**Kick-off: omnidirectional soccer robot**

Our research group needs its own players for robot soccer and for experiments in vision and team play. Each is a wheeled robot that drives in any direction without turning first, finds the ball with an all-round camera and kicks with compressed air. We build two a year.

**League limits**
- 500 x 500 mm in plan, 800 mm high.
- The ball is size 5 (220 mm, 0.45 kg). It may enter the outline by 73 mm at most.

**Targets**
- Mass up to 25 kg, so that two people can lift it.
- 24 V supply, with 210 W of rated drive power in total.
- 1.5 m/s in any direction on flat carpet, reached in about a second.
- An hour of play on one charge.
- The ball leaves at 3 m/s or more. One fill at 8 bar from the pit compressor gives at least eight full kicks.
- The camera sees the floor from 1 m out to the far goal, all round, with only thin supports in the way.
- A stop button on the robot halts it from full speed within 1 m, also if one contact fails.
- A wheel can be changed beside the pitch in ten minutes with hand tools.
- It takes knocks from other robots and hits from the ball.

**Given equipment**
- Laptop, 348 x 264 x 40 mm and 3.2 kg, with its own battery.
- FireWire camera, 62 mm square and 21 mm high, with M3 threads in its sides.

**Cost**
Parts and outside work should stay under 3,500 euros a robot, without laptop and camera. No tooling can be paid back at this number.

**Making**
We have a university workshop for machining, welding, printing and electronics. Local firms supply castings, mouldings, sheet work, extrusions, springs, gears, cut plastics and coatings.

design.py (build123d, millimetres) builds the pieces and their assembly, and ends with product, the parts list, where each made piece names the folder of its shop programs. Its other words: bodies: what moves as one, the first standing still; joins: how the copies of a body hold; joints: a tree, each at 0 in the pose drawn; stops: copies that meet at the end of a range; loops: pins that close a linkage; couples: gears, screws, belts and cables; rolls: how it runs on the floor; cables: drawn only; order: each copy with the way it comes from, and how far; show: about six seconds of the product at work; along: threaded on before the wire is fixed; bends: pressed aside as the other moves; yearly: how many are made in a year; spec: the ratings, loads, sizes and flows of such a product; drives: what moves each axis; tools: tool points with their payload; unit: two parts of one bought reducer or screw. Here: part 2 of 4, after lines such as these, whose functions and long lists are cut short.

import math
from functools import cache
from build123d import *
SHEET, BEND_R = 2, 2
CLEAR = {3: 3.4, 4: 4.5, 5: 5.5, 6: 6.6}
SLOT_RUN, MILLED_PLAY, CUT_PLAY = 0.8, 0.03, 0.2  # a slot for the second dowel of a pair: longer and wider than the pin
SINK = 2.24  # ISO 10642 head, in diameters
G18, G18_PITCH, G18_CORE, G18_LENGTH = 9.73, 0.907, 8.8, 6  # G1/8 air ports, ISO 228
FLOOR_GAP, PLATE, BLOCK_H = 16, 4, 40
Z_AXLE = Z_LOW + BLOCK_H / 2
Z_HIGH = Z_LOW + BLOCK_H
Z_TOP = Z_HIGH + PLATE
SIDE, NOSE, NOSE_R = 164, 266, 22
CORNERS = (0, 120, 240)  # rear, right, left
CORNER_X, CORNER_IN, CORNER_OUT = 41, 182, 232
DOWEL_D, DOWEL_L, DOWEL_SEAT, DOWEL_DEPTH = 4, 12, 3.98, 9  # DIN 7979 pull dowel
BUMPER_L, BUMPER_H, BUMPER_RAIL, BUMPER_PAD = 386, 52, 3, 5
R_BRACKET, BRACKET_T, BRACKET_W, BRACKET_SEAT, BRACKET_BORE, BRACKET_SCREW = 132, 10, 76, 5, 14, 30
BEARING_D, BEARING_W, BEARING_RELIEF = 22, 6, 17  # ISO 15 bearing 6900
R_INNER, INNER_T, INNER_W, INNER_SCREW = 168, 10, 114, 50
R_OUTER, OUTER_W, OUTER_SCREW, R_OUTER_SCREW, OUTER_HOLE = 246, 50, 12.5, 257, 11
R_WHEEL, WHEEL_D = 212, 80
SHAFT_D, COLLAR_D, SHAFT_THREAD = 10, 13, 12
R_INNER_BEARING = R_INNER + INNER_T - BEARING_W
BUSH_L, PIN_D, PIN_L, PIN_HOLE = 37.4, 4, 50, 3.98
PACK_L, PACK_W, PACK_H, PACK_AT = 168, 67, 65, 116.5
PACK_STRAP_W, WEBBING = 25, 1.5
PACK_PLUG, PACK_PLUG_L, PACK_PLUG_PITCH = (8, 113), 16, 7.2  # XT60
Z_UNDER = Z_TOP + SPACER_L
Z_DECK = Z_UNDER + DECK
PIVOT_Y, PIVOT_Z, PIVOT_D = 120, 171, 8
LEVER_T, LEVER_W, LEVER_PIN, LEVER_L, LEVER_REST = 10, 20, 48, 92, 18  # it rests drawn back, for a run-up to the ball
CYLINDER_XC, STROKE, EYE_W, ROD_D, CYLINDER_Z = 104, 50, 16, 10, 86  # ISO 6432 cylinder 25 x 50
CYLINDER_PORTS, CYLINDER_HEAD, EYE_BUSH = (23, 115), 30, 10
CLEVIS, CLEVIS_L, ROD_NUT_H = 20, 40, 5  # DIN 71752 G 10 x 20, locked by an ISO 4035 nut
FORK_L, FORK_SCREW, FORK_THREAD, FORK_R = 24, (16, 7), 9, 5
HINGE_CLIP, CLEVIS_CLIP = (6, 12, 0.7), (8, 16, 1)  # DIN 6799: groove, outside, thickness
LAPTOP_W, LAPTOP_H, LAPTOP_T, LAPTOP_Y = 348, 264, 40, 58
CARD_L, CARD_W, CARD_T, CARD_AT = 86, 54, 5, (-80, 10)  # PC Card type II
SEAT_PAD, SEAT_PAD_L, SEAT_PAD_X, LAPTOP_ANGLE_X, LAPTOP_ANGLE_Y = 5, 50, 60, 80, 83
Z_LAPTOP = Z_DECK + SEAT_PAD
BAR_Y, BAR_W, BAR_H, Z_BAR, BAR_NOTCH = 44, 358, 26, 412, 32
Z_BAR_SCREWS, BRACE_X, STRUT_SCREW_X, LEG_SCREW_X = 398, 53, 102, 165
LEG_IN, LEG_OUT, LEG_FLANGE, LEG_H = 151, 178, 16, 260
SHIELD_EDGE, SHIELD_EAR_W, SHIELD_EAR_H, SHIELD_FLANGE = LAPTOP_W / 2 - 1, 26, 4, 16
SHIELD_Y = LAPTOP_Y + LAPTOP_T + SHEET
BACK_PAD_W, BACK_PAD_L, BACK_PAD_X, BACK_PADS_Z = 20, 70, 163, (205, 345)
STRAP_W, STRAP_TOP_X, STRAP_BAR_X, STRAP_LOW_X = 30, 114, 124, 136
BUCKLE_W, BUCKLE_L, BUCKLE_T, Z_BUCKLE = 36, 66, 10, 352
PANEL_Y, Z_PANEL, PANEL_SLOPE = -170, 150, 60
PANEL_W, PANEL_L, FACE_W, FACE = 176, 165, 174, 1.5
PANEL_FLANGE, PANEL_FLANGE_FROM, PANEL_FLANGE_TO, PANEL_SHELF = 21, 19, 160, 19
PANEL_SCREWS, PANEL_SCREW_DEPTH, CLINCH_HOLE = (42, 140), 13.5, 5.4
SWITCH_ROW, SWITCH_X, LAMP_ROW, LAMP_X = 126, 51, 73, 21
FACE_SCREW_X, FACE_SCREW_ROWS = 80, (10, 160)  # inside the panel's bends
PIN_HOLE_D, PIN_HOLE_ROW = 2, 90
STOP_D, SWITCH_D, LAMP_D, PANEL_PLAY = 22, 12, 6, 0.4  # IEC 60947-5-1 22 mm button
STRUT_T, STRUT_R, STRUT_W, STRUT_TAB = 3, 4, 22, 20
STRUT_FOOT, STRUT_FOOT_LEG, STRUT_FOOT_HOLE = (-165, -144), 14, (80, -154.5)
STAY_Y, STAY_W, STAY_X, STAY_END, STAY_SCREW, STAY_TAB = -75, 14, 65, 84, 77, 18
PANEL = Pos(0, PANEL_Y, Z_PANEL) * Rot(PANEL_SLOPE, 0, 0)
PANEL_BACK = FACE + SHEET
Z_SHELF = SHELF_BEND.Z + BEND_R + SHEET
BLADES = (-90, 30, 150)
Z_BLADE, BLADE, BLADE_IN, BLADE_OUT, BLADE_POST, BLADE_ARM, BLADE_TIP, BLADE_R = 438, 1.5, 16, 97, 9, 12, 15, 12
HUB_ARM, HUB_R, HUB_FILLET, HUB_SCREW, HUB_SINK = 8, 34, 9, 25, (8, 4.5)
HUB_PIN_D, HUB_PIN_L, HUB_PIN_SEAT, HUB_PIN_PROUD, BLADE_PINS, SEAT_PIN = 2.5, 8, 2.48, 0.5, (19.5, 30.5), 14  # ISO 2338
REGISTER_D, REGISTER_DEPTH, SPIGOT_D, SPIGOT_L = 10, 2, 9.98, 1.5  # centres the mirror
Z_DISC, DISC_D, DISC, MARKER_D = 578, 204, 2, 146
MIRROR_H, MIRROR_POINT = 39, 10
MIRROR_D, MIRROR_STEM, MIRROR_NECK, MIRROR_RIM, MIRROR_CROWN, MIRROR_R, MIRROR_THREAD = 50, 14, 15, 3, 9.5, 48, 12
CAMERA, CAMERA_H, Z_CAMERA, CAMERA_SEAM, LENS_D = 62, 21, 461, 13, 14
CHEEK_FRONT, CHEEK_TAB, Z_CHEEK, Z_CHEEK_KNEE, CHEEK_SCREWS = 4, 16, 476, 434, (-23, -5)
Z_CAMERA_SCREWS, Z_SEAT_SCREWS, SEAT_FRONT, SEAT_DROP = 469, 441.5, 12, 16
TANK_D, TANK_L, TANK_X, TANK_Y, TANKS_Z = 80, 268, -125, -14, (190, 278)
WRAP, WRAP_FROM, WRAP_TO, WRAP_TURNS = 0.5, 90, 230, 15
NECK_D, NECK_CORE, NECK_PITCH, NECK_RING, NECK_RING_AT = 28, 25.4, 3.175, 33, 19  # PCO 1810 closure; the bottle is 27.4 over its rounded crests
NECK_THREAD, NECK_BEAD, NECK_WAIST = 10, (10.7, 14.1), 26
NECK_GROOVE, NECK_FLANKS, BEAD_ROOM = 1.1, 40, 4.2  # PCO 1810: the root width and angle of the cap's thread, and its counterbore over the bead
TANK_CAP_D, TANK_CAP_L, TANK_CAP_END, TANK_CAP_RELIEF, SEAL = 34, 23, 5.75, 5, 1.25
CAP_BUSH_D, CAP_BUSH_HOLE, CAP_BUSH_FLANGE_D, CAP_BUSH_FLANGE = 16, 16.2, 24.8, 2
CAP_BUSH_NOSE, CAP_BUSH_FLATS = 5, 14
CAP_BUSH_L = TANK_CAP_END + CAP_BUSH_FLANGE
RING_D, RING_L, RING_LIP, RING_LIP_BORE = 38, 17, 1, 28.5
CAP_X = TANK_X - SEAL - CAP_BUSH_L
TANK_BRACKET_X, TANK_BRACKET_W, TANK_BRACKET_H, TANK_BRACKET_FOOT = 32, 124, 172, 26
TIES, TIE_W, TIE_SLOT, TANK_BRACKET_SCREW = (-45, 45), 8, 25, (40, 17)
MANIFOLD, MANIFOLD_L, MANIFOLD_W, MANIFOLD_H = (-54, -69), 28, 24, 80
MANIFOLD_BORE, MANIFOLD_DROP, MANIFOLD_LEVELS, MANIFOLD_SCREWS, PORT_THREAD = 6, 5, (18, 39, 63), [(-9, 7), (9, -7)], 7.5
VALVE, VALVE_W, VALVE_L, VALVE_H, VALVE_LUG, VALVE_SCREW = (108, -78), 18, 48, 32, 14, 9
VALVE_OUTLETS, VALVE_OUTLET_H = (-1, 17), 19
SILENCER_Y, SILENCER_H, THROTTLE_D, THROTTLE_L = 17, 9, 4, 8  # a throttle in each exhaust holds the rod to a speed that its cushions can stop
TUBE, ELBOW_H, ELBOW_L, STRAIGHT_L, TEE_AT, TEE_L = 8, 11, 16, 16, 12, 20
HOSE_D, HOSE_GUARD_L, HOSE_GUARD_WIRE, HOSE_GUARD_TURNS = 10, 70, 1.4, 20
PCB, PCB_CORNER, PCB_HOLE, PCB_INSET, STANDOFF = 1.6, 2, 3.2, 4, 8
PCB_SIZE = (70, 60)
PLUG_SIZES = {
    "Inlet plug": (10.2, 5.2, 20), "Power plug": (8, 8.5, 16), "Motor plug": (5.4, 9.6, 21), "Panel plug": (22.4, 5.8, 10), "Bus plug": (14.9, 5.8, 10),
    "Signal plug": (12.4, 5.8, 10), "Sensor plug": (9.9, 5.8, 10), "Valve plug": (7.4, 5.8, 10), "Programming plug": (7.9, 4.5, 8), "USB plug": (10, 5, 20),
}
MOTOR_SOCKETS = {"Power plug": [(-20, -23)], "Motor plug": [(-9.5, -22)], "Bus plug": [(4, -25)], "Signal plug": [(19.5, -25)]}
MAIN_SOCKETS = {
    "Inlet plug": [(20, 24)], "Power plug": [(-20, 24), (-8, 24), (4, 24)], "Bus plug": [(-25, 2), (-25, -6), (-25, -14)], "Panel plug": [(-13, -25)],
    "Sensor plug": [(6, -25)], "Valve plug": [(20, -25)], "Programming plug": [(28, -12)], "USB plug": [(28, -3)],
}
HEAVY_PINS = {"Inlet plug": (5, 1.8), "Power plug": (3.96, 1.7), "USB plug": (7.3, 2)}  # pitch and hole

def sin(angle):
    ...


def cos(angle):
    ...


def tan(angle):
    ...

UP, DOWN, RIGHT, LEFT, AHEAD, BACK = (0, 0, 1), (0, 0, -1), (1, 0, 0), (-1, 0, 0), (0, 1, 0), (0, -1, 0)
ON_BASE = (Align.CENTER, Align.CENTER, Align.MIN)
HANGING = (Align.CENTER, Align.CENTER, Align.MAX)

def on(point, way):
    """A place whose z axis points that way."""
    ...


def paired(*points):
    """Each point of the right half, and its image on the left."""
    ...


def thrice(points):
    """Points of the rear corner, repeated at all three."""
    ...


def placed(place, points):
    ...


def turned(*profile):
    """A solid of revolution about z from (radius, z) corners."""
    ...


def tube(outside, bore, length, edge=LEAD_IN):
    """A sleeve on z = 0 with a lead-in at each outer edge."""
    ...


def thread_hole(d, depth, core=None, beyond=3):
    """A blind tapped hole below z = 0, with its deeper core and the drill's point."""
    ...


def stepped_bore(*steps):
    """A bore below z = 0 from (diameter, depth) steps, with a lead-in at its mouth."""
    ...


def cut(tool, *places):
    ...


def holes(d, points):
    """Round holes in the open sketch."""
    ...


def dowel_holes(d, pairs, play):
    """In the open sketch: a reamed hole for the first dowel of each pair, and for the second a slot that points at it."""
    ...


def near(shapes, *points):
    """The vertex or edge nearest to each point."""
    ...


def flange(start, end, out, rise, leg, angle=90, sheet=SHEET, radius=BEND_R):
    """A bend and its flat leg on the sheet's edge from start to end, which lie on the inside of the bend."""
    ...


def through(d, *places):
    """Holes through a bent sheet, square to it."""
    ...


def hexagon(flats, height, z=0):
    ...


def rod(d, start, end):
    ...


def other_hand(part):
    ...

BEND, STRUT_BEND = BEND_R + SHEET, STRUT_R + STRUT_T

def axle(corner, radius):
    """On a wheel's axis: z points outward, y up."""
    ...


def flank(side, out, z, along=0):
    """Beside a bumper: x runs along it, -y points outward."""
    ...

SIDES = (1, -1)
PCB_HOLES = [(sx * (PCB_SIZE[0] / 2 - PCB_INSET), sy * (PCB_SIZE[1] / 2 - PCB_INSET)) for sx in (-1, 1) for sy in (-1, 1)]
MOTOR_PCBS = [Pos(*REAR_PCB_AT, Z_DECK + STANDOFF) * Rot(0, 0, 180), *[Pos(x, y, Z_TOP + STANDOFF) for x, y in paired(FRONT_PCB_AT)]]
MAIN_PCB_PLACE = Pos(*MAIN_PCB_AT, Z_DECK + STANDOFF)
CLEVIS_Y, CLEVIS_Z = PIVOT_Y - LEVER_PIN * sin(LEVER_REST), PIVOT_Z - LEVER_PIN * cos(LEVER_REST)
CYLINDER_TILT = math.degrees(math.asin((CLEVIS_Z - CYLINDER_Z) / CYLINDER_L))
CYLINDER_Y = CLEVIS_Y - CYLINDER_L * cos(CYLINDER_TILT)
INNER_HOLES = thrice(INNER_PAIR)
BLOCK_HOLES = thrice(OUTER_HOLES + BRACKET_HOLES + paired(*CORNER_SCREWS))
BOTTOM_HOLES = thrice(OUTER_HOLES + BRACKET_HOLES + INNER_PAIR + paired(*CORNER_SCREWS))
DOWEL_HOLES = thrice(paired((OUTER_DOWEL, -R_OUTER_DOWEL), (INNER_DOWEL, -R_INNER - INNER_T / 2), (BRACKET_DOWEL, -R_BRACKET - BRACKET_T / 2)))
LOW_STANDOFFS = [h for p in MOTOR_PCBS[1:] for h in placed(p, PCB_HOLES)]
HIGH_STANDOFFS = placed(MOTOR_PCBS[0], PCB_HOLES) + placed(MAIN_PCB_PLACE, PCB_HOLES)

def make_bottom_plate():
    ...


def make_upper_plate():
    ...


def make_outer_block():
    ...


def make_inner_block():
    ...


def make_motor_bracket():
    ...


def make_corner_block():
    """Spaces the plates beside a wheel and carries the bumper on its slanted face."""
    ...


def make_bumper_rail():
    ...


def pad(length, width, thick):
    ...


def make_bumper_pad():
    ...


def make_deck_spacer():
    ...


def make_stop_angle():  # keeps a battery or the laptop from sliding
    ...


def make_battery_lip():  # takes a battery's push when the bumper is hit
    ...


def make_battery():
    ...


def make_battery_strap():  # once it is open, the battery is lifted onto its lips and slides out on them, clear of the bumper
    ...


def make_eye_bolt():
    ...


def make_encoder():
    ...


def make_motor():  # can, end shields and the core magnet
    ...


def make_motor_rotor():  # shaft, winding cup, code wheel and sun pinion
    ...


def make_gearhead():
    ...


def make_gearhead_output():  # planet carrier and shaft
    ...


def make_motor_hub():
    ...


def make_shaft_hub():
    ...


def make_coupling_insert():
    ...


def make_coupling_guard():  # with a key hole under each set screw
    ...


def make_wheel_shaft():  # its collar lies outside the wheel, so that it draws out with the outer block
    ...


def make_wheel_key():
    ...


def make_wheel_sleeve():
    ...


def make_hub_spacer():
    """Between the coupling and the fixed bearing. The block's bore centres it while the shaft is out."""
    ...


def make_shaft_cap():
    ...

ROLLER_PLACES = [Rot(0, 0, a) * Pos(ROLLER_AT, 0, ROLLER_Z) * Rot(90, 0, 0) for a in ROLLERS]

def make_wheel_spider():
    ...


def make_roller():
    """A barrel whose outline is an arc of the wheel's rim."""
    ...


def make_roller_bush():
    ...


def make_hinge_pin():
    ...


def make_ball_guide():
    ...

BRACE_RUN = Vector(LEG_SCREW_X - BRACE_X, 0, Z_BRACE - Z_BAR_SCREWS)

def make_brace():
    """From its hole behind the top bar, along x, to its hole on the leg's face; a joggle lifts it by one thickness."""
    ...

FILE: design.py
def make_laptop_shield():
    """Keeps the ball off the laptop's lid, and cups its corners."""
    edge, half = SHIELD_EDGE, LAPTOP_H / 2
    ear = [(edge, -half), (edge, half + SHIELD_EAR_H), (edge - SHIELD_EAR_W + BEND, half + SHIELD_EAR_H), (edge - SHIELD_EAR_W, half)]
    with BuildPart() as shield:
        with BuildSketch():
            Polygon(*ear, *[(-x, y) for x, y in reversed(ear)], align=None)
        extrude(amount=-SHEET)
        for s in SIDES:
            add(flange((s * edge, -half, 0), (s * edge, half + SHIELD_EAR_H, 0), (s, 0, 0), UP, SHIELD_FLANGE - BEND))
    return shield.part


def make_top_bar():
    """Its face is y = 0 and its top z = 0."""
    with BuildPart() as bar:
        with BuildSketch(Plane.XZ):
            with Locations((0, -BAR_H)):
                Rectangle(BAR_W, BAR_H - BEND, align=(Align.CENTER, Align.MIN))
                RectangleRounded(BAR_NOTCH, 6, 2, mode=Mode.SUBTRACT)
            holes(CLEAR[4], paired(*[(x, Z_BAR_SCREWS - Z_BAR) for x in (BRACE_X, STRUT_SCREW_X, LEG_SCREW_X)]))
        extrude(amount=SHEET, dir=AHEAD)
        add(flange((-BAR_W / 2, SHEET, -BEND), (BAR_W / 2, SHEET, -BEND), UP, AHEAD, LAPTOP_Y - BAR_Y - BEND))
    return bar.part


BACK_PAD = LAPTOP_Y - BAR_Y - 2 * SHEET


def make_back_pad():
    return pad(BACK_PAD_W, BACK_PAD_L, BACK_PAD)


def make_seat_pad():
    return pad(SEAT_PAD_L, LAPTOP_T - 4, SEAT_PAD)


def laptop_layer(start, end, inset=0):
    """The laptop lies on its underside at z = 0, with its hinge at -y."""
    with BuildPart() as layer:
        with BuildSketch(Plane.XY.offset(start)):
            RectangleRounded(LAPTOP_W - 2 * inset, LAPTOP_H - 2 * inset, 6 - inset)
        extrude(amount=end - start)
    return layer.part


def make_laptop_bottom():
    with BuildPart() as cover:
        add(laptop_layer(0, 3, 1))
    return cover.part


def make_laptop_case():
    with BuildPart() as case:
        add(laptop_layer(3, 19))
        with Locations((LAPTOP_W / 2, *CARD_AT)):
            Box(CARD_L, CARD_W, CARD_T, align=(Align.MAX, Align.CENTER, Align.CENTER), mode=Mode.SUBTRACT)
    return case.part


def bezel_catch():
    """The bezel's spigot and its bead, which snap into the lid."""
    return laptop_layer(26, 28, 4) + laptop_layer(28, 29, 3.5)


def make_laptop_screen():
    with BuildPart() as screen:
        add(laptop_layer(19, 26, 1))
        add(bezel_catch())
    return screen.part


def make_laptop_lid():
    with BuildPart() as lid:
        add(laptop_layer(26, LAPTOP_T))
        fillet(lid.edges().group_by(Axis.Z)[-1], 3)
        add(bezel_catch(), mode=Mode.SUBTRACT)
    return lid.part


def make_radio_card():
    """A PC Card, whose aerial stands out of the laptop's side."""
    with BuildPart() as card:
        Box(29, CARD_W, 9, align=(Align.MIN, Align.CENTER, Align.CENTER))
        fillet(card.edges().group_by(Axis.X)[-1], 2)
        Box(CARD_L, CARD_W, CARD_T + 0.04, align=(Align.MAX, Align.CENTER, Align.CENTER))
    return card.part


def webbing(path):
    """A band through (x, y, z) corners, its width along x and its thickness on the left of the way."""
    ways = [Vector(0, b[1] - a[1], b[2] - a[2]).normalized() for a, b in zip(path, path[1:])]
    normals = [Vector(0, -w.Z, w.Y) for w in ways]
    half = Vector(STRAP_W / 2, 0, 0)
    sections = []
    for p, a, b in zip(path, normals[:1] + normals, normals + normals[-1:]):
        p, out = Vector(p), (a + b) * (WEBBING / (1 + a.dot(b)))
        sections.append(Wire.make_polygon([p - half, p + half, p + half + out, p - half + out]))
    return Solid.make_loft(sections, ruled=True)


BUCKLE_LEAN = 7
STRAP_Y = BAR_Y - WEBBING


def make_right_strap():
    """Over the top bar and the laptop and under the deck, with its loose end below the buckle."""
    top, low = Z_LAPTOP + LAPTOP_H, Z_BUCKLE - BUCKLE_L / 2
    with BuildPart() as strap:
        add(webbing([(STRAP_LOW_X, BAR_Y, low), (STRAP_BAR_X, BAR_Y, Z_BAR), (STRAP_TOP_X + 2, LAPTOP_Y, top), (STRAP_TOP_X, SHIELD_Y, top), (STRAP_TOP_X, SHIELD_Y, Z_UNDER),
                     (STRAP_TOP_X, BAR_Y, Z_UNDER), (STRAP_LOW_X, BAR_Y, low - 30)]))
        with BuildSketch(Plane.XZ.offset(-BAR_Y)):
            with Locations((STRAP_LOW_X, low - 15)):
                Rectangle(STRAP_W, 30)
        extrude(amount=WEBBING)
        with BuildSketch(Plane.XZ.offset(-STRAP_Y)):
            with BuildLine():
                CenterArc((STRAP_LOW_X + 75, low - 2), 75, 180, 48)
            trace(line_width=STRAP_W)
        extrude(amount=WEBBING)
    return strap.part


def make_left_strap():
    return other_hand(make_right_strap())


def make_buckle():
    """A side-release buckle, lying on z = 0 with its ladder at -y."""
    with BuildPart() as buckle:
        with BuildSketch():
            RectangleRounded(BUCKLE_W, BUCKLE_L, 4)
            with Locations((0, 27), (0, -20), (0, -27)):
                Rectangle(STRAP_W, 3, mode=Mode.SUBTRACT)
            with Locations(*paired((BUCKLE_W / 2 + 5, 7))):
                Circle(10, mode=Mode.SUBTRACT)
        extrude(amount=BUCKLE_T - 4)
        with BuildSketch():
            with Locations((0, 4)):
                RectangleRounded(BUCKLE_W - 12, 36, 3)
            with Locations((0, -9), (0, 20)):
                RectangleRounded(BUCKLE_W, 8, 2)
        extrude(amount=BUCKLE_T)
    return buckle.part


# ---------------------------------------------------------------- switch panel
PANEL_PARTS = [(STOP_D, [(0, SWITCH_ROW)]), (SWITCH_D, paired((SWITCH_X, SWITCH_ROW))), (LAMP_D, paired((LAMP_X, LAMP_ROW)))]
FACE_SCREWS = paired(*[(FACE_SCREW_X, y) for y in FACE_SCREW_ROWS])


def make_panel():
    """In the plane of its face: y runs up the slope."""
    edge = PANEL_W / 2 - BEND
    with BuildPart() as panel:
        with BuildSketch(Plane.XY.offset(-PANEL_BACK)):
            Rectangle(2 * edge, PANEL_L, align=(Align.CENTER, Align.MIN))
            for d, points in PANEL_PARTS:
                holes(d + PANEL_PLAY, points)
            holes(3, FACE_SCREWS)  # tapped M3
        extrude(amount=SHEET)
        for s in SIDES:
            add(flange((s * edge, PANEL_FLANGE_FROM, -PANEL_BACK), (s * edge, PANEL_FLANGE_TO, -PANEL_BACK), (s, 0, 0), DOWN, PANEL_FLANGE - PANEL_BACK - BEND_R))
            through(CLINCH_HOLE, *[on((s * PANEL_W / 2, y, -PANEL_SCREW_DEPTH), RIGHT) for y in PANEL_SCREWS])
        add(flange((-edge, PANEL_L, -PANEL_BACK), (edge, PANEL_L, -PANEL_BACK), AHEAD, DOWN, PANEL_SHELF, PANEL_SLOPE))
        through(CLEAR[3], *[PANEL.inverse() * Pos(x, y, Z_SHELF) for x, y in paired((STAY_SCREW, STAY_Y))])
    return panel.part


def make_panel_face():
    with BuildPart() as face:
        with BuildSketch():
            RectangleRounded(FACE_W, PANEL_L, 1.5, align=(Align.CENTER, Align.MIN))
            for d, points in PANEL_PARTS:
                holes(d + PANEL_PLAY, points)
            holes(CLEAR[3], FACE_SCREWS)
            holes(PIN_HOLE_D, [(0, PIN_HOLE_ROW)])
        extrude(amount=FACE)
    return face.part


PANEL_BOLTS = [(p.Y, p.Z) for p in [(PANEL * Pos(0, y, -PANEL_SCREW_DEPTH)).position for y in PANEL_SCREWS]]


def bar_tab(screw_x, z, width, sheet=SHEET, radius=BEND_R):
    """The tab by which a strut or a cheek lies on the top bar; the sheet's inner face is x = 0."""
    bend = sheet + radius
    add(flange((sheet, BAR_Y - bend, z - width / 2), (sheet, BAR_Y - bend, z + width / 2), AHEAD, RIGHT, screw_x + 6 - bend, sheet=sheet, radius=radius))
    through(CLEAR[4], on((screw_x, BAR_Y, z), AHEAD))


def make_right_strut():
    """Stands on the deck at z = 0, with its inner face at x = 0."""
    top = Z_BAR_SCREWS - Z_DECK
    slope = lambda z: (PANEL_Y + (z + Z_DECK - Z_PANEL) / tan(PANEL_SLOPE), z)
    knee, head = slope(Z_SHELF - Z_DECK), (BAR_Y - STRUT_BEND, top + STRUT_TAB / 2)
    with BuildPart() as strut:
        with BuildSketch(Plane.YZ) as side:
            inner_knee = (knee[0] + STRUT_W + 2, knee[1] - 2)
            Polygon(slope(STRUT_BEND), (STRUT_FOOT[1], STRUT_BEND), inner_knee, (head[0], head[1] - STRUT_W), head, knee, align=None)
            fillet(near(side.vertices(), knee, inner_knee), 10)
            holes(CLEAR[4], [(y, z - Z_DECK) for y, z in PANEL_BOLTS])
        extrude(amount=STRUT_T, dir=RIGHT)
        bar_tab(STRUT_SCREW_X - PANEL_W / 2, top, STRUT_TAB, STRUT_T, STRUT_R)
        add(flange(*[(0, y, STRUT_BEND) for y in STRUT_FOOT], DOWN, LEFT, STRUT_FOOT_LEG, sheet=STRUT_T, radius=STRUT_R))
        through(CLEAR[4], (STRUT_FOOT_HOLE[0] - PANEL_W / 2, STRUT_FOOT_HOLE[1], 0))
    return strut.part


def make_left_strut():
    return other_hand(make_right_strut())


Z_STAY_SCREW = Z_BLADE + BLADE_ARM / 2


def make_stay():
    """From the panel's shelf at z = 0 up to the rear blade."""
    neck, x = Z_BLADE - SHEET - Z_SHELF, BLADE / 2
    lean = math.degrees(math.atan2(neck, STAY_X - x))
    outside = [(STAY_X, 0), (x, neck)]
    inside = [(x + SHEET, neck + SHEET * tan(45 - lean / 2)), (STAY_X + SHEET * tan(lean / 2), SHEET)]
    with BuildPart() as stay:
        with BuildSketch(Plane.XZ) as section:
            Polygon((STAY_END, 0), *outside, (x, neck + STAY_TAB), (x + SHEET, neck + STAY_TAB), *inside, (STAY_END, SHEET), align=None)
            fillet(near(section.vertices(), *inside), BEND_R)
            fillet(near(section.vertices(), *outside), BEND)
        extrude(amount=STAY_W / 2, both=True)
        through(CLEAR[3], (STAY_SCREW, 0, 0), on((x, 0, Z_STAY_SCREW - Z_SHELF), RIGHT))
    return stay.part


def make_stop_button():
    with BuildPart() as button:
        with BuildSketch(Plane.XZ):
            with BuildLine():
                Polyline((0, 26), (0, -14), (STOP_D / 2, -14), (STOP_D / 2, 0), (14.5, 0), (14.5, 9), (9, 9), (9, 14), (20, 14), (20, 20))
                RadiusArc((20, 20), (0, 26), -37)
            make_face()
        revolve(axis=Axis.Z)
    return button.part


def make_stop_contacts():
    with BuildPart() as block:
        Cylinder(15, 11, align=HANGING)
        with Locations((0, 0, -11)):
            Box(30, 20, 26, align=HANGING)
        Hole(STOP_D / 2, 12)
    return block.part


def make_fuse_holder():
    with BuildPart() as holder:
        add(turned((0, 12), (6.5, 12), (7.5, 11), (7.5, 3), (9, 3), (9, 0), (SWITCH_D / 2, 0), (SWITCH_D / 2, -10), (5, -10), (5, -36), (0, -36)))
        with Locations((0, 0, 12)):
            Box(1.5, 12, 3, rotation=(0, 0, -40), mode=Mode.SUBTRACT)
    return holder.part


def make_main_switch():
    with BuildPart() as switch:
        with Locations((0, 0, -PANEL_BACK)):
            Box(16, 28, 22, align=HANGING)
            Cylinder(SWITCH_D / 2, 11, align=ON_BASE)
        with Locations(Pos(0, 0, 4) * Rot(12, 0, 0)):
            Cone(1.8, 2.2, 17, align=ON_BASE)
            with Locations((0, 0, 17)):
                Sphere(2.3)
    return switch.part


def make_lamp():
    with BuildPart() as lamp:
        add(turned((0, 3.5), (1.5, 3), (2, 2), (3, 2.5), (4, 1.5), (4, 0), (LAMP_D / 2, 0), (LAMP_D / 2, -14), (0, -14)))
    return lamp.part


# ---------------------------------------------------------------- vision head
BLADE_ENDS = (BLADE_ARM / 2, Z_DISC - Z_BLADE - BLADE_ARM / 2)
BLADE_PIN_PAIRS = [[(x, y) for x in BLADE_PINS] for y in BLADE_ENDS]
BLADE_PIN_HOLES = [place for pair in BLADE_PIN_PAIRS for place in pair]


def make_blade():
    """Flat: x is the radius, y the height above its lower edge."""
    top = Z_DISC - Z_BLADE
    post = BLADE_OUT - BLADE_POST
    inner = [(post, BLADE_ARM), (post, top - BLADE_ARM)]
    with BuildPart() as blade:
        with BuildSketch() as side:
            Polygon((BLADE_IN, 0), (BLADE_OUT, 0), (BLADE_OUT, top + DISC + BLADE_TIP), (post, top + DISC + BLADE_TIP), (post, top), (BLADE_IN, top),
                    (BLADE_IN, top - BLADE_ARM), inner[1], inner[0], (BLADE_IN, BLADE_ARM), align=None)
            fillet(near(side.vertices(), *inner), BLADE_R)
            fillet([*side.vertices().group_by(Axis.Y)[-1], *near(side.vertices(), (BLADE_OUT, 0))], 2)
            holes(CLEAR[3], [(HUB_SCREW, y) for y in BLADE_ENDS] + [(-STAY_Y, BLADE_ENDS[0])])
            dowel_holes(HUB_PIN_D, BLADE_PIN_PAIRS, MILLED_PLAY)
        extrude(amount=BLADE / 2, both=True)
    return blade.part


HUB_THREADS, HUB_PINS = [[Rot(0, 0, a) * on((x, BLADE / 2 + HUB_ARM, BLADE_ARM / 2), AHEAD) for a in CORNERS for x in xs] for xs in ((HUB_SCREW,), BLADE_PINS)]
HUB_SEAT_PINS = thrice([(SEAT_PIN, (BLADE + HUB_ARM) / 2)])[::2]
SEAT_PINS = placed(Rot(0, 0, BLADES[0]), HUB_SEAT_PINS)


def make_blade_hub():  # dowels tie the blades and the camera seat to it, and its register centres the mirror
    face, back = BLADE / 2, BLADE / 2 + HUB_ARM
    root = (back + face * sin(30)) / cos(30)
    with BuildPart() as hub:
        with BuildSketch() as plan:
            Polygon(*thrice([(root, face), (HUB_R, face), (HUB_R, back)]), align=None)
            fillet(near(plan.vertices(), *thrice([(root, face)])), HUB_FILLET)
            holes(HUB_PIN_SEAT, HUB_SEAT_PINS)
        extrude(amount=BLADE_ARM)
        with Locations((0, 0, BLADE_ARM)):
            CounterBoreHole(CLEAR[4] / 2, HUB_SINK[0] / 2, HUB_SINK[1])
        with Locations(*HUB_THREADS):
            Hole(1.5, HUB_ARM)  # tapped M3
        with Locations(*HUB_PINS):
            Hole(HUB_PIN_SEAT / 2, HUB_ARM)
        cut(stepped_bore((REGISTER_D, REGISTER_DEPTH)), on((0, 0, 0), DOWN))
    return hub.part


def make_top_disc():
    with BuildPart() as disc:
        with BuildSketch():
            Circle(DISC_D / 2)
            holes(HUB_SINK[0], [(0, 0)])  # the mirror's screw comes out under the marker
            with PolarLocations(BLADE_OUT - BLADE_POST / 2, len(BLADES), BLADES[0]):
                Rectangle(BLADE_POST + 0.4, BLADE + 0.5, mode=Mode.SUBTRACT)
        extrude(amount=DISC)
    return disc.part


def make_marker_disc():
    with BuildPart() as disc:
        Cylinder(MARKER_D / 2, FACE, align=ON_BASE)
    return disc.part


def make_mirror():
    """Hangs from z = 0. Its convex ring shows the floor from 0.3 m out to beyond the horizon; the point marks the middle of the image."""
    rim = (MIRROR_D / 2, -MIRROR_NECK - MIRROR_RIM)
    root = (MIRROR_POINT / 2, rim[1] - MIRROR_CROWN)
    with BuildPart() as mirror_body:
        with BuildSketch(Plane.XZ):
            with BuildLine():
                Polyline(root, (0.5, -MIRROR_H), (0, -MIRROR_H), (0, 0), (MIRROR_STEM / 2, 0), (MIRROR_STEM / 2, -MIRROR_NECK), (MIRROR_D / 2, -MIRROR_NECK), rim)
                RadiusArc(rim, root, MIRROR_R)
            make_face()
        revolve(axis=Axis.Z)
        add(turned((0, 0), (SPIGOT_D / 2, 0), (SPIGOT_D / 2, SPIGOT_L - 0.3), (SPIGOT_D / 2 - 0.3, SPIGOT_L), (0, SPIGOT_L)))
        cut(thread_hole(4, MIRROR_THREAD), (0, 0, SPIGOT_L))
    return mirror_body.part


def make_right_cheek():
    """Its inner face is x = 0, and z = 0 is the level of the top bar's screws."""
    top, knee, rear, tab = Z_CHEEK - Z_BAR_SCREWS, Z_CHEEK_KNEE - Z_BAR_SCREWS, -CAMERA / 2, BAR_Y - BEND
    with BuildPart() as cheek:
        with BuildSketch(Plane.YZ) as side:
            Polygon((rear, knee), (tab - 8, -CHEEK_TAB / 2), (tab, -CHEEK_TAB / 2), (tab, CHEEK_TAB / 2), (CHEEK_FRONT, knee), (CHEEK_FRONT, top), (rear, top), align=None)
            fillet(near(side.vertices(), (rear, knee), (CHEEK_FRONT, knee), (CHEEK_FRONT, top), (rear, top)), 3)
            holes(CLEAR[3], [(y, z - Z_BAR_SCREWS) for y in CHEEK_SCREWS for z in (Z_CAMERA_SCREWS, Z_SEAT_SCREWS)])
        extrude(amount=SHEET, dir=RIGHT)
        bar_tab(BRACE_X - CAMERA / 2, 0, CHEEK_TAB)
    return cheek.part


def make_left_cheek():
    return other_hand(make_right_cheek())


Z_SEAT = Z_BLADE + BLADE_ARM


def make_camera_seat():
    edge = CAMERA / 2 - BEND
    with BuildPart() as seat:
        with BuildSketch():
            with Locations((0, -CAMERA / 2)):
                Rectangle(2 * edge, CAMERA / 2 + SEAT_FRONT, align=(Align.CENTER, Align.MIN))
            holes(CLEAR[4], [(0, 0)])
            dowel_holes(HUB_PIN_D, [SEAT_PINS], CUT_PLAY)
        extrude(amount=SHEET)
        for s in SIDES:
            add(flange((s * edge, -CAMERA / 2, 0), (s * edge, CHEEK_FRONT - 3, 0), (s, 0, 0), DOWN, SEAT_DROP - BEND))
            through(CLEAR[3], *[on((s * CAMERA / 2, y, Z_SEAT_SCREWS - Z_SEAT), RIGHT) for y in CHEEK_SCREWS])
    return seat.part


CAMERA_THREADS = paired(*[(CAMERA / 2, y, Z_CAMERA_SCREWS - Z_CAMERA) for y in CHEEK_SCREWS])


def make_camera():
    with BuildPart() as camera:
        with BuildSketch():
            RectangleRounded(CAMERA, CAMERA, 4)
        extrude(amount=CAMERA_H)
        fillet(camera.edges().group_by(Axis.Z)[-1], 2.5)
        with BuildSketch(Plane.XY.offset(CAMERA_SEAM)):  # where the two shells meet
            RectangleRounded(CAMERA + 1, CAMERA + 1, 4.5)
            RectangleRounded(CAMERA - 1, CAMERA - 1, 3.5, mode=Mode.SUBTRACT)
        extrude(amount=0.6, mode=Mode.SUBTRACT)
        with Locations((0, 0, CAMERA_H)):
            Cone(15, 13, 2, align=ON_BASE)
        with Locations((0, 0, CAMERA_H + 2)):
            Hole(LENS_D / 2, 10)
        with Locations(*[on(p, (p[0], 0, 0)) for p in CAMERA_THREADS]):
            Hole(1.5, 6)
    return camera.part


def make_camera_lens():
    with BuildPart() as lens:
        add(turned((0, 0), (LENS_D / 2, 0), (LENS_D / 2, 12), (5, 12), (4, 10.5), (0, 11)))
    return lens.part


def make_camera_battery():
    with BuildPart() as stick:
        Box(18, 190, 16, align=ON_BASE)
        fillet(stick.edges().filter_by(Axis.Y), 3)
    return stick.part


# ---------------------------------------------------------------- air
def bottle_shape(wall):
    r, neck = TANK_D / 2 - wall, NECK_D / 2 - 3 * wall
    with BuildPart() as shape:
        with BuildSketch(Plane.XZ):
            with BuildLine():
                Polyline((0, TANK_L - 6 - wall), (0, 0), (neck, 0), (neck, 26))
                Spline((neck, 26), (r - 13, 54), (r, WRAP_FROM - 2), tangents=[(0.25, 1), (0, 1)])
                Line((r, WRAP_FROM - 2), (r, WRAP_TO + 1))
                EllipticalCenterArc((0, WRAP_TO + 1), r, TANK_L - 7 - wall - WRAP_TO, start_angle=0, arc_size=90)
            make_face()
        revolve(axis=Axis.Z)
    return shape.part


def make_tank():
    """A pressure bottle with five feet; its mouth is z = 0."""
    with BuildPart() as tank:
        add(bottle_shape(0))
        with Locations((0, 0, NECK_RING_AT)):
            Cylinder(NECK_RING / 2, 2, align=ON_BASE)
        for low, high in ((NECK_THREAD, NECK_BEAD[0]), (NECK_BEAD[1], NECK_RING_AT)):
            add(turned((NECK_WAIST / 2, low), (NECK_D, low), (NECK_D, high), (NECK_WAIST / 2, high)), mode=Mode.SUBTRACT)
        with Locations((0, 0, TANK_L - 15)):
            with PolarLocations(22, 5, 20):
                Sphere(15)
        add(bottle_shape(1), mode=Mode.SUBTRACT)
    return tank.part


def make_tank_wrap():
    """Each turn of the tape laps over the one before."""
    r, length = TANK_D / 2, WRAP_TO - WRAP_FROM
    pitch = length / WRAP_TURNS
    turns = [p for k in range(WRAP_TURNS) for p in ((r + WRAP, k * pitch), (r + WRAP, (k + 0.7) * pitch), (r + WRAP / 2, (k + 1) * pitch))]
    with BuildPart() as wrap:
        add(turned((r, 0), *turns, (r, length)))
    return wrap.part


def make_tank_cap():
    """A union nut: it draws the brass bush and its seal onto the bottle's mouth."""
    with BuildPart() as cap:
        add(tube(TANK_CAP_D + 0.08, CAP_BUSH_HOLE, TANK_CAP_L, 0.8))
        with Locations((0, 0, TANK_CAP_END)):
            Cylinder(NECK_D / 2, TANK_CAP_L, align=ON_BASE, mode=Mode.SUBTRACT)
            Cylinder(NECK_D / 2 + 0.25, TANK_CAP_RELIEF, align=ON_BASE, mode=Mode.SUBTRACT)
        with Locations((0, 0, TANK_CAP_L)):
            Hole(NECK_D / 2 + 0.25, BEAD_ROOM)
    return cap.part


def make_cap_bush():
    """Tapped G1/8. A spanner holds it by the flats on its nose while the fitting is tightened."""
    r, flange_r = CAP_BUSH_D / 2, CAP_BUSH_FLANGE_D / 2
    with BuildPart() as bush:
        add(turned((0, -CAP_BUSH_NOSE), (r - 0.3, -CAP_BUSH_NOSE), (r, 0.3 - CAP_BUSH_NOSE), (r, TANK_CAP_END), (flange_r, TANK_CAP_END), (flange_r, CAP_BUSH_L), (0, CAP_BUSH_L)))
        Hole(G18 / 2)
        with Locations(*paired((CAP_BUSH_FLATS, 0, 0))):
            Box(CAP_BUSH_FLATS, CAP_BUSH_D, CAP_BUSH_NOSE, align=HANGING, mode=Mode.SUBTRACT)
    return bush.part


def make_cap_ring():
    """Keeps the cap from spreading. Its lip is caught between the cap and the bottle's collar."""
    with BuildPart() as ring:
        add(tube(RING_D, RING_LIP_BORE, RING_L + RING_LIP))
        cut(stepped_bore((TANK_CAP_D, RING_L)), on((0, 0, 0), DOWN))
    return ring.part


def make_cap_seal():  # squeezed by a sixth
    with BuildPart() as seal:
        Cylinder(13.5, SEAL + 0.25, align=ON_BASE)
        Hole(10)
    return seal.part


def make_tank_bracket():
    half = TANK_BRACKET_W / 2
    with BuildPart() as bracket:
        with BuildSketch(Plane.XZ) as face:
            Polygon((-half, BEND), (half, BEND), (half, TANK_BRACKET_H), (-half, TANK_BRACKET_H), align=None)
            fillet(face.vertices().group_by(Axis.Y)[-1], 6)
            with Locations(*[(x, z - Z_DECK + s * (TIE_SLOT + 2.5)) for x in TIES for z in TANKS_Z for s in SIDES]):
                RectangleRounded(TIE_W + 4, 5, 1, mode=Mode.SUBTRACT)
        extrude(amount=SHEET, dir=AHEAD)
        add(flange((-half, SHEET, BEND), (half, SHEET, BEND), DOWN, AHEAD, TANK_BRACKET_FOOT - BEND))
        through(CLEAR[4], *paired(TANK_BRACKET_SCREW))
    return bracket.part


def tie_loop(grown):
    r, back, slot = TANK_D / 2 + WRAP + grown, TANK_D / 2 + WRAP + SHEET + grown, TIE_SLOT + grown / 2
    touch = math.degrees(math.atan2(slot, back) + math.acos(r / math.hypot(slot, back)))
    ends = [(r * cos(touch), s * r * sin(touch)) for s in SIDES]
    with BuildSketch() as loop:
        with BuildLine():
            ThreePointArc(ends[0], (-r, 0), ends[1])
            Polyline(ends[1], (back, -slot), (back, slot), ends[0])
        make_face()
    return loop.sketch


def make_tank_tie():
    with BuildPart() as tie:
        with BuildSketch():
            add(tie_loop(1.2))
            add(tie_loop(0), mode=Mode.SUBTRACT)
        extrude(amount=TIE_W / 2, both=True)
    return tie.part


def fitting(height, *ports):
    """A push-in fitting on a G1/8 stud, with tube ports at the given points."""
    hub = (0, 0, height)
    with BuildPart() as body:
        Cylinder(G18 / 2, G18_LENGTH, align=HANGING)
        add(hexagon(13, 4))
        add(rod(11, (0, 0, 4), hub))
        with Locations(hub):
            Sphere(6.6)
        for port in ports:
            way = (Vector(port) - Vector(hub)).normalized()
            add([rod(12.5, hub, Vector(port) - way * 3), rod(10.5, hub, port), rod(13, Vector(port) - way, port)])
        add([rod(5, (0, 0, -G18_LENGTH), (0, 0, height + 2)), *[rod(4.5, hub, port) for port in ports]], mode=Mode.SUBTRACT)
    return body.part


def make_elbow_fitting():
    return fitting(ELBOW_H, (ELBOW_L, 0, ELBOW_H))


def make_straight_fitting():
    with BuildPart() as body:
        add(turned((0, -G18_LENGTH), (G18 / 2, -G18_LENGTH), (G18 / 2, 0), (6.25, 0), (6.25, STRAIGHT_L - 3), (5.25, STRAIGHT_L - 3), (5.25, STRAIGHT_L - 1), (6.5, STRAIGHT_L - 1), (6.5, STRAIGHT_L), (0, STRAIGHT_L)))
        add(hexagon(13, 6))
        Hole(2.5)
    return body.part


def make_outlet_fitting():
    return fitting(TEE_AT, (TEE_L, 0, TEE_AT), (0, -TEE_L, TEE_AT))


FILL_RISE, FILL_L = 25, 40
FILL_PORT = Vector(TEE_L + FILL_L * sin(FILL_RISE), 0, TEE_AT - FILL_L * cos(FILL_RISE))


def make_fill_fitting():
    """A tee whose upper leg turns over the tank into a check valve."""
    knee = Vector(TEE_L, 0, TEE_AT)
    way = (FILL_PORT - knee).normalized()
    with BuildPart() as body:
        add(fitting(TEE_AT, (-TEE_L, 0, TEE_AT)))
        add([rod(12, (0, 0, TEE_AT), knee), rod(11, knee, FILL_PORT), rod(13, knee + way * 14, FILL_PORT - way * 3), rod(14, FILL_PORT - way, FILL_PORT)])
        with Locations(knee):
            Sphere(7)
        add([rod(4, (0, 0, TEE_AT), knee), rod(3.5, knee, FILL_PORT)], mode=Mode.SUBTRACT)
    return body.part


def make_coupler_body():
    with BuildPart() as body:
        add(turned((0, 0), (6, 0), (6, 6), (7, 6), (7, 50), (6, 52), (0, 52)))
        add(hexagon(16, 12, 6))
        Hole(3)
    return body.part


def make_coupler_sleeve():
    with BuildPart() as sleeve:
        add(tube(21, 14, 28, 1.5))
        with Locations(*[(0, 0, z) for z in (8, 14, 20)]):
            Torus(11, 1.5, mode=Mode.SUBTRACT)
    return sleeve.part


MANIFOLD_PORTS = [  # inlet, vent and gauge face the open left side; then regulator, relief valve and the plug of the gallery
    *[Pos(-MANIFOLD_L / 2, 0, z) * Rot(0, -90, 0) for z in MANIFOLD_LEVELS],
    Location(Plane(origin=(MANIFOLD_L / 2, 0, MANIFOLD_LEVELS[0]), x_dir=UP, z_dir=RIGHT)),
    on((0, -MANIFOLD_W / 2, MANIFOLD_LEVELS[2]), BACK),
    Pos(0, 0, MANIFOLD_H),
]


def make_manifold():
    with BuildPart() as block:
        Box(MANIFOLD_L, MANIFOLD_W, MANIFOLD_H, align=ON_BASE)
        cut(thread_hole(G18, PORT_THREAD, G18_CORE), *MANIFOLD_PORTS)
        with Locations(MANIFOLD_PORTS[-1]):
            Hole(MANIFOLD_BORE / 2, MANIFOLD_H - MANIFOLD_LEVELS[0] + MANIFOLD_DROP / 2)
        for port in MANIFOLD_PORTS[:-1]:
            with Locations(port):
                Hole(MANIFOLD_DROP / 2, math.hypot(port.position.X, port.position.Y))
        cut(thread_hole(4, FORK_THREAD), *[on((x, y, 0), DOWN) for x, y in MANIFOLD_SCREWS])
    return block.part


def port_part(*profile):
    """A gauge or a small valve on a G1/8 stud."""
    with BuildPart() as part:
        add(turned((0, -G18_LENGTH), (G18 / 2, -G18_LENGTH), (G18 / 2, 0), (5, 0), *profile))
        add(hexagon(13, 5))
    return part.part

def make_gauge():
    return port_part((5, 9), (11.5, 11), (11.5, 22), (10.5, 22), (10.5, 21), (0, 21))


def make_relief_valve():
    return port_part((5.5, 5), (5.5, 22), (2, 24), (2, 28), (0, 28))


def make_vent_valve():
    return port_part((6, 5), (6, 16), (2.5, 16), (2.5, 21), (7, 21), (7, 25), (0, 26))


def make_port_plug():
    return port_part((5, 5), (0, 5))


NIPPLE_L, REGULATOR_L = 10, 25


def make_regulator_nipple():  # it turns to any angle, and its lock nut then presses an O-ring into the port
    with BuildPart() as nipple:
        add(rod(G18, (0, 0, -G18_LENGTH), (0, 0, NIPPLE_L + G18_LENGTH)))
        add([hexagon(14, 4), hexagon(14, 4, NIPPLE_L - 4)])
        Hole(2.5)
    return nipple.part


def make_regulator():  # its inlet is at z = 0 and its knob points along x
    middle = REGULATOR_L / 2
    with BuildPart() as body:
        Box(24, 24, REGULATOR_L, align=ON_BASE)
        add([rod(20, (12, 0, middle), (30, 0, middle)), rod(16, (30, 0, middle), (48, 0, middle))])
        with Locations((0, 0, REGULATOR_L), on((0, 0, 0), DOWN)):
            Hole(G18 / 2, PORT_THREAD)
        Hole(2)
    return body.part


VALVE_THREADS = [((0, 0, VALVE_H), UP), *[((-VALVE_W / 2, y, VALVE_OUTLET_H), LEFT) for y in VALVE_OUTLETS]]


def make_valve():
    with BuildPart() as valve:
        Box(VALVE_W, VALVE_L, VALVE_H, align=ON_BASE)
        with Locations((VALVE_LUG - 1, 0, 0)):
            Box(10, 28, 3, align=ON_BASE)
        with Locations(*[(VALVE_LUG, s * VALVE_SCREW, 0) for s in SIDES]):
            Hole(CLEAR[3] / 2)
        with Locations(*[(0, s * SILENCER_Y, VALVE_H) for s in SIDES]):
            Cone(5, 3.5, SILENCER_H, align=ON_BASE)
            Cylinder(THROTTLE_D / 2, SILENCER_H + THROTTLE_L, align=ON_BASE)
            add(hexagon(6, 2, SILENCER_H))  # the throttle screw's lock nut
        with Locations(*[on(*port) for port in VALVE_THREADS]):
            Hole(G18 / 2, PORT_THREAD)
    return valve.part


def make_valve_coil():
    with BuildPart() as coil:
        Box(17, 26, 24, align=(Align.CENTER, Align.MAX, Align.MIN))
        fillet(coil.edges().filter_by(Axis.Y), 2)
    return coil.part


# ---------------------------------------------------------------- boards and plugs
def circuit_board(sockets):
    """The bare board, with the holes of its screws and of its heavy pins."""
    with BuildPart() as board:
        with BuildSketch():
            RectangleRounded(*PCB_SIZE, PCB_CORNER)
            holes(PCB_HOLE, PCB_HOLES)
            for name, (pitch, d) in HEAVY_PINS.items():
                if name in sockets:
                    holes(d, [(x + s * pitch / 2, y) for x, y in sockets[name] for s in SIDES])
        extrude(amount=PCB)
    return board.part


def make_motor_board():
    return circuit_board(MOTOR_SOCKETS)


def make_controller_board():
    return circuit_board(MAIN_SOCKETS)


def plug(width, depth, height):
    """A keyed plug in its socket, with its latch on +y."""
    with BuildPart() as body:
        Box(width, depth, height * 0.6, align=ON_BASE)
        Box(width - 1.6, depth - 1.6, height, align=ON_BASE)
        with Locations((0, depth / 2 - 1, height * 0.5)):
            Box(3, 2, height * 0.4, align=ON_BASE)
    return body.part


def make_battery_plug():  # XT60
    return plug(15.6, 8, PACK_PLUG_L)


CHARGE_PLUG_L, DATA_PLUG_L, CAMERA_PLUG_L, STICK_PLUG_L = 32, 28, 22, 24


def make_camera_battery_plug():  # pulled apart to charge or change the stick
    return plug(8, 6, STICK_PLUG_L)


def make_camera_plug():
    with BuildPart() as body:
        add(turned((0, 0), (4, 0), (4, CAMERA_PLUG_L - 7), (2.5, CAMERA_PLUG_L), (0, CAMERA_PLUG_L)))
    return body.part


def make_charge_plug():
    """Lies on z = 0; its leads enter at +x."""
    with BuildPart() as body:
        Box(CHARGE_PLUG_L, 14, 9, align=ON_BASE)
        with Locations((-5, 0, 9)):
            Box(14, 5, 2, align=ON_BASE)
        with Locations(*[on((-CHARGE_PLUG_L / 2, s * 3.2, 4.5), LEFT) for s in SIDES]):
            Hole(2.5, 12)
    return body.part


def make_data_plug():
    with BuildPart() as body:
        Box(15, 8, DATA_PLUG_L - 8, align=ON_BASE)
        fillet(body.edges().filter_by(Axis.Z), 2)
        with Locations((0, 0, DATA_PLUG_L - 8)):
            Cone(3.8, 3, 8, align=ON_BASE)
    return body.part


def make_service_plug():
    with BuildPart() as body:
        add(make_data_plug())
        Box(12, 4.5, 12, align=HANGING)
    return body.part


# ---------------------------------------------------------------- standard parts
def shank(d, length):
    tip = 0.12 * d
    return [(0, -length), (d / 2 - tip, -length), (d / 2, tip - length)]


@cache
def button_screw(d, length):  # ISO 7380
    r, height = 0.95 * d, 0.55 * d
    with BuildPart() as screw:
        with BuildSketch(Plane.XZ):
            with BuildLine():
                Polyline((0.39 * d, height), (0, height), *shank(d, length), (d / 2, 0), (r, 0), (r, 0.15 * height))
                RadiusArc((r, 0.15 * height), (0.39 * d, height), -r)
            make_face()
        revolve(axis=Axis.Z)
        add(hexagon(0.62 * d, height, 0.4 * height), mode=Mode.SUBTRACT)
    return screw.part


@cache
def sunk_screw(d, length):  # ISO 10642
    r = SINK * d / 2
    with BuildPart() as screw:
        add(turned(*shank(d, length), (d / 2, d / 2 - r), (r, 0), (0, 0)))
        add(hexagon(0.62 * d, d, -0.44 * d), mode=Mode.SUBTRACT)
    return screw.part


@cache
def cap_screw(d, length):  # ISO 4762
    r = {4: 3.5, 5: 4.25, 6: 5}[d]
    with BuildPart() as screw:
        add(turned(*shank(d, length), (d / 2, 0), (r, 0), (r, 0.9 * d), (r - 0.1 * d, d), (0, d)))
        add(hexagon(0.8 * d, d, 0.45 * d), mode=Mode.SUBTRACT)
    return screw.part


SET_SCREW_L = 5


def make_set_screw():  # ISO 4026
    with BuildPart() as screw:
        add(turned(*shank(3, SET_SCREW_L), (1.5, 0), (0, 0)))
        add(hexagon(1.5, 2, -2), mode=Mode.SUBTRACT)
    return screw.part


@cache
def nut(d, flats, height):
    with BuildPart() as body:
        add(hexagon(flats, height))
        add(tube(flats / cos(30) + 0.1, d, height, 0.08 * flats), mode=Mode.INTERSECT)
    return body.part


def lock_nut(d):  # ISO 10511
    flats, height, overall = {3: (5.5, 2.4, 4), 4: (7, 3.2, 5), 5: (8, 4.7, 6.2)}[d]
    with BuildPart() as body:
        add(nut(d, flats, height))
        add(turned((d / 2, height), (0.47 * flats, height), (0.47 * flats, overall - 0.4), (0.4 * flats, overall), (d / 2, overall)))
    return body.part


def make_clinch_nut():
    with BuildPart() as body:
        add(turned((2, -0.9), (CLINCH_HOLE / 2, -0.9), (CLINCH_HOLE / 2, 0), (3.95, 0), (3.95, 2), (2, 2)))
    return body.part


def e_clip(groove, outside, thick):  # DIN 6799, open toward +x
    with BuildPart() as clip:
        with BuildSketch():
            Circle(outside / 2)
            Circle(groove / 2, mode=Mode.SUBTRACT)
            Rectangle(outside, 0.85 * groove, align=(Align.MIN, Align.CENTER), mode=Mode.SUBTRACT)
        extrude(amount=thick)
    return clip.part


def make_bearing_inner():
    with BuildPart() as ring:
        Cylinder(6.9, BEARING_W, align=ON_BASE)
        Hole(SHAFT_D / 2)
    return ring.part


def make_bearing_outer():
    with BuildPart() as ring:
        add(tube(BEARING_D, 13.9, BEARING_W, 0.3))
        with Locations((0, 0, 0), (0, 0, BEARING_W)):
            Cylinder(9, 0.6, mode=Mode.SUBTRACT)
    return ring.part


def make_roller_pin():  # ISO 2338
    with BuildPart() as pin:
        add(tube(PIN_D, 0, PIN_L))
    return pin.part


def make_hub_pin():  # ISO 2338
    with BuildPart() as pin:
        add(tube(HUB_PIN_D, 0, HUB_PIN_L, 0.25))
    return pin.part


def make_block_dowel():  # DIN 7979: a screw in its end pulls it out
    with BuildPart() as pin:
        add(tube(DOWEL_D, 0, DOWEL_L))
        with Locations(on((0, 0, 0), DOWN)):
            Hole(1.25, 5)
    return pin.part


STANDOFF_STUD = 4


def make_standoff():
    with BuildPart() as post:
        add(hexagon(5.5, STANDOFF))
        Cylinder(1.5, STANDOFF_STUD, align=HANGING)
        with Locations((0, 0, STANDOFF)):
            Hole(1.5, 6)
    return post.part


# ---------------------------------------------------------------- where the copies go
TURNED_OVER = Rot(180, 0, 0)
ROWS = [axle(c, R_WHEEL) * row for c in CORNERS for row in (Location(), TURNED_OVER)]
ROLLER_AXES = [row * p for row in ROWS for p in ROLLER_PLACES]
BEARINGS = [axle(c, r) for c in CORNERS for r in (R_INNER_BEARING, R_OUTER)]
KEY_DOWN = Rot(0, 0, 180)  # turns a coupling's set screw to the shaft's flat
CORNER_BLOCKS = [Rot(0, 0, c) * Pos(0, 0, Z_AXLE) * Rot(0, flip, 0) * Pos(CORNER_X, -CORNER_IN) for c in CORNERS for flip in (0, 180)]
BUMPERS = [flank(s, SIDE, Z_AXLE) * Rot(90, 0, 0) for s in SIDES]
ACROSS = Location(Plane.YZ)  # x ahead, y up, z to the right
HINGE_PINS = [Pos(0, PIVOT_Y, PIVOT_Z) * ACROSS, Pos(0, CYLINDER_Y, CYLINDER_Z) * ACROSS]
LEVER = HINGE_PINS[0] * Rot(0, 0, -LEVER_REST)
FOOT = LEVER * Pos(0, -LEVER_L)
CYLINDER = Pos(0, CYLINDER_Y, CYLINDER_Z) * Rot(CYLINDER_TILT - 90, 0, 0)
CLEVIS_PIN = Pos(-CLEVIS / 2, CLEVIS_Y, CLEVIS_Z) * ACROSS
BRACES = [Location(Plane(origin=(s * BRACE_X, BAR_Y + 2 * SHEET, Z_BAR_SCREWS), x_dir=(s * BRACE_RUN.X, 0, BRACE_RUN.Z), z_dir=BACK)) for s in SIDES]
LAPTOP = Pos(0, LAPTOP_Y, Z_LAPTOP + LAPTOP_H / 2) * Rot(-90, 0, 0)
ALONG_X = Location(Plane(origin=(0, 0, 0), x_dir=UP, z_dir=LEFT))  # a stud that is screwed in toward +x
TANKS = [Pos(TANK_X, TANK_Y, z) * ACROSS for z in TANKS_Z]
TANK_CAPS = [Pos(CAP_X, TANK_Y, z) * ACROSS for z in TANKS_Z]
OUTLET_FITTING, FILL_FITTING = [Pos(CAP_X - CAP_BUSH_NOSE, TANK_Y, z) * ALONG_X for z in TANKS_Z]
MANIFOLD_PLACE = Pos(*MANIFOLD, Z_DECK)
INLET_PORT, VENT_PORT, GAUGE_PORT, REGULATOR_PORT, RELIEF_PORT, GALLERY_PORT = [MANIFOLD_PLACE * p for p in MANIFOLD_PORTS]
REGULATOR = REGULATOR_PORT * Pos(0, 0, NIPPLE_L)
VALVE_PLACE = Pos(*VALVE, Z_DECK)
STRAIGHTS = [INLET_PORT, *[VALVE_PLACE * on(*p) for p in VALVE_THREADS]]
ELBOWS = [REGULATOR * Pos(0, 0, REGULATOR_L), *[CYLINDER * Pos(0, -CYLINDER_HEAD / 2, z) * Rot(90, 0, 0) for z in CYLINDER_PORTS]]
COUPLER = on((80, -53, 341), (cos(15), 0, -sin(15)))
HOSE_GUARD = COUPLER * Pos(0, 0, -HOSE_GUARD_L)
HUBS = [Pos(0, 0, z) * Rot(0, 0, BLADES[0]) for z in (Z_BLADE, Z_DISC - BLADE_ARM)]
BLADE_SCREWS = [Rot(0, 0, a) * on((HUB_SCREW, -BLADE / 2, Z_BLADE + z), BACK) for a in BLADES for z in BLADE_ENDS]
HEAD_PINS = [
    *[Rot(0, 0, a) * on((x, -BLADE / 2 - HUB_PIN_PROUD, Z_BLADE + z), AHEAD) for a in BLADES for x, z in BLADE_PIN_HOLES],
    *[on((x, y, Z_SEAT + SHEET + HUB_PIN_PROUD), DOWN) for x, y in SEAT_PINS],
]
BOARDS = [*[(p, MOTOR_SOCKETS) for p in MOTOR_PCBS], (MAIN_PCB_PLACE, MAIN_SOCKETS)]
PLUGS = {name: [p * Pos(x, y, PCB) for p, sockets in BOARDS for x, y in sockets.get(name, [])] for name in PLUG_SIZES}
STANDOFFS = [Pos(x, y, Z_TOP) for x, y in LOW_STANDOFFS] + [Pos(x, y, Z_DECK) for x, y in HIGH_STANDOFFS]
BATTERY_PLUGS = [flank(s, PACK_AT - PACK_PLUG[0], PACK_PLUG[1], -PACK_L / 2) * Rot(0, -90 * s, 0) for s in SIDES]
CHARGE_PLUGS = [flank(-1, SIDE + 7, Z_AXLE + BUMPER_H / 2 + 7, -165) * Rot(0, 0, 180) * Rot(90, 0, 0), Pos(-23, -248, 83) * Rot(0, 0, 55)]
DATA_PLUGS = [Pos(CAMERA / 2, 20.5, Z_CAMERA + 8) * ACROSS, *[Pos(LAPTOP_W / 2, LAPTOP_Y + 12, z) * ACROSS * Rot(0, 0, 90) for z in (172, 192)]]
SERVICE_PLUG = Pos(LEG_OUT + 4, BAR_Y + 12, 240) * Rot(180, 0, 90)  # flat against the right frame side's flange
CAMERA_PLUG = Pos(CAMERA / 2, 8.5, Z_CAMERA + 8) * ACROSS
STICK_PLUG = Pos(-84, -104, 194) * ACROSS
CAMERA_BATTERY = flank(-1, 152, Z_DECK, 34) * Rot(0, 0, 90)  # along the deck's edge, inside the bumper's face
BAR_BOLTS = paired((LEG_SCREW_X, 0, 2 * SHEET), (STRUT_SCREW_X, STRUT_T, SHEET), (BRACE_X, SHEET, 2 * SHEET))  # x, and the metal before and behind the bar's face
SIDE_BOLTS = [(s, y, z) for s in SIDES for y, z in PANEL_BOLTS]
STAY_FEET = paired((STAY_SCREW, STAY_Y))

if __name__ == "__main__":
    m3_nut, m4_nut, m5_nut, clinch_nut = lock_nut(3), lock_nut(4), lock_nut(5), make_clinch_nut()
    outer_block, inner_block, motor_bracket, corner_block = make_outer_block(), make_inner_block(), make_motor_bracket(), make_corner_block()
    encoder, motor, rotor, gearhead, gearhead_output = make_encoder(), make_motor(), make_motor_rotor(), make_gearhead(), make_gearhead_output()
    motor_hub, shaft_hub, coupling_insert, set_screw = make_motor_hub(), make_shaft_hub(), make_coupling_insert(), make_set_screw()
    wheel_shaft, wheel_key, wheel_sleeve, shaft_cap = make_wheel_shaft(), make_wheel_key(), make_wheel_sleeve(), make_shaft_cap()
    bearing_inner, bearing_outer, coupling_guard = make_bearing_inner(), make_bearing_outer(), make_coupling_guard()
    spider, roller, roller_bush, roller_pin = make_wheel_spider(), make_roller(), make_roller_bush(), make_roller_pin()
    bumper_rail, bumper_pad, deck_spacer, eye_bolt = make_bumper_rail(), make_bumper_pad(), make_deck_spacer(), make_eye_bolt()
    battery, battery_strap, battery_plug, stop_angle = make_battery(), make_battery_strap(), make_battery_plug(), make_stop_angle()
    block_dowel, hub_spacer, battery_lip, brace, hub_pin = make_block_dowel(), make_hub_spacer(), make_battery_lip(), make_brace(), make_hub_pin()
    hinge_pin, hinge_clip, ball_guide = make_hinge_pin(), e_clip(*HINGE_CLIP), make_ball_guide()
    back_pad, seat_pad, buckle, stay, lamp, blade, blade_hub = make_back_pad(), make_seat_pad(), make_buckle(), make_stay(), make_lamp(), make_blade(), make_blade_hub()
    tank, tank_wrap, tank_cap, cap_ring, cap_seal, tank_tie = make_tank(), make_tank_wrap(), make_tank_cap(), make_cap_ring(), make_cap_seal(), make_tank_tie()
    cap_bush, elbow, straight = make_cap_bush(), make_elbow_fitting(), make_straight_fitting()
    motor_board, standoff = make_motor_board(), make_standoff()
    board_plug = {name: plug(*size) for name, size in PLUG_SIZES.items()}
    charge_plug, data_plug = make_charge_plug(), make_data_plug()

    assembly = Compound(children=[
        Pos(0, 0, FLOOR_GAP) * make_bottom_plate(),  # Bottom plate-1
        Pos(0, 0, Z_HIGH) * make_upper_plate(),  # Upper plate-1
        *[axle(c, R_OUTER) * outer_block for c in CORNERS],  # Outer block
        *[axle(c, R_INNER) * inner_block for c in CORNERS],  # Inner block
        *[axle(c, R_BRACKET) * motor_bracket for c in CORNERS],  # Motor bracket
        *[p * corner_block for p in CORNER_BLOCKS],  # Corner block
        *[Pos(x, y, FLOOR_GAP) * block_dowel for x, y in DOWEL_HOLES],  # Block dowel
        *[on((x, y, FLOOR_GAP), DOWN) * sunk_screw(4, 12) for x, y in BOTTOM_HOLES],  # Bottom screw
        *[Pos(x, y, Z_TOP) * sunk_screw(4, 12) for x, y in BLOCK_HOLES],  # Top screw
        *[Pos(x, y, Z_TOP) * button_screw(4, 12) for x, y in INNER_HOLES],  # Inner block screw
        *[p * bumper_rail for p in BUMPERS],  # Bumper rail
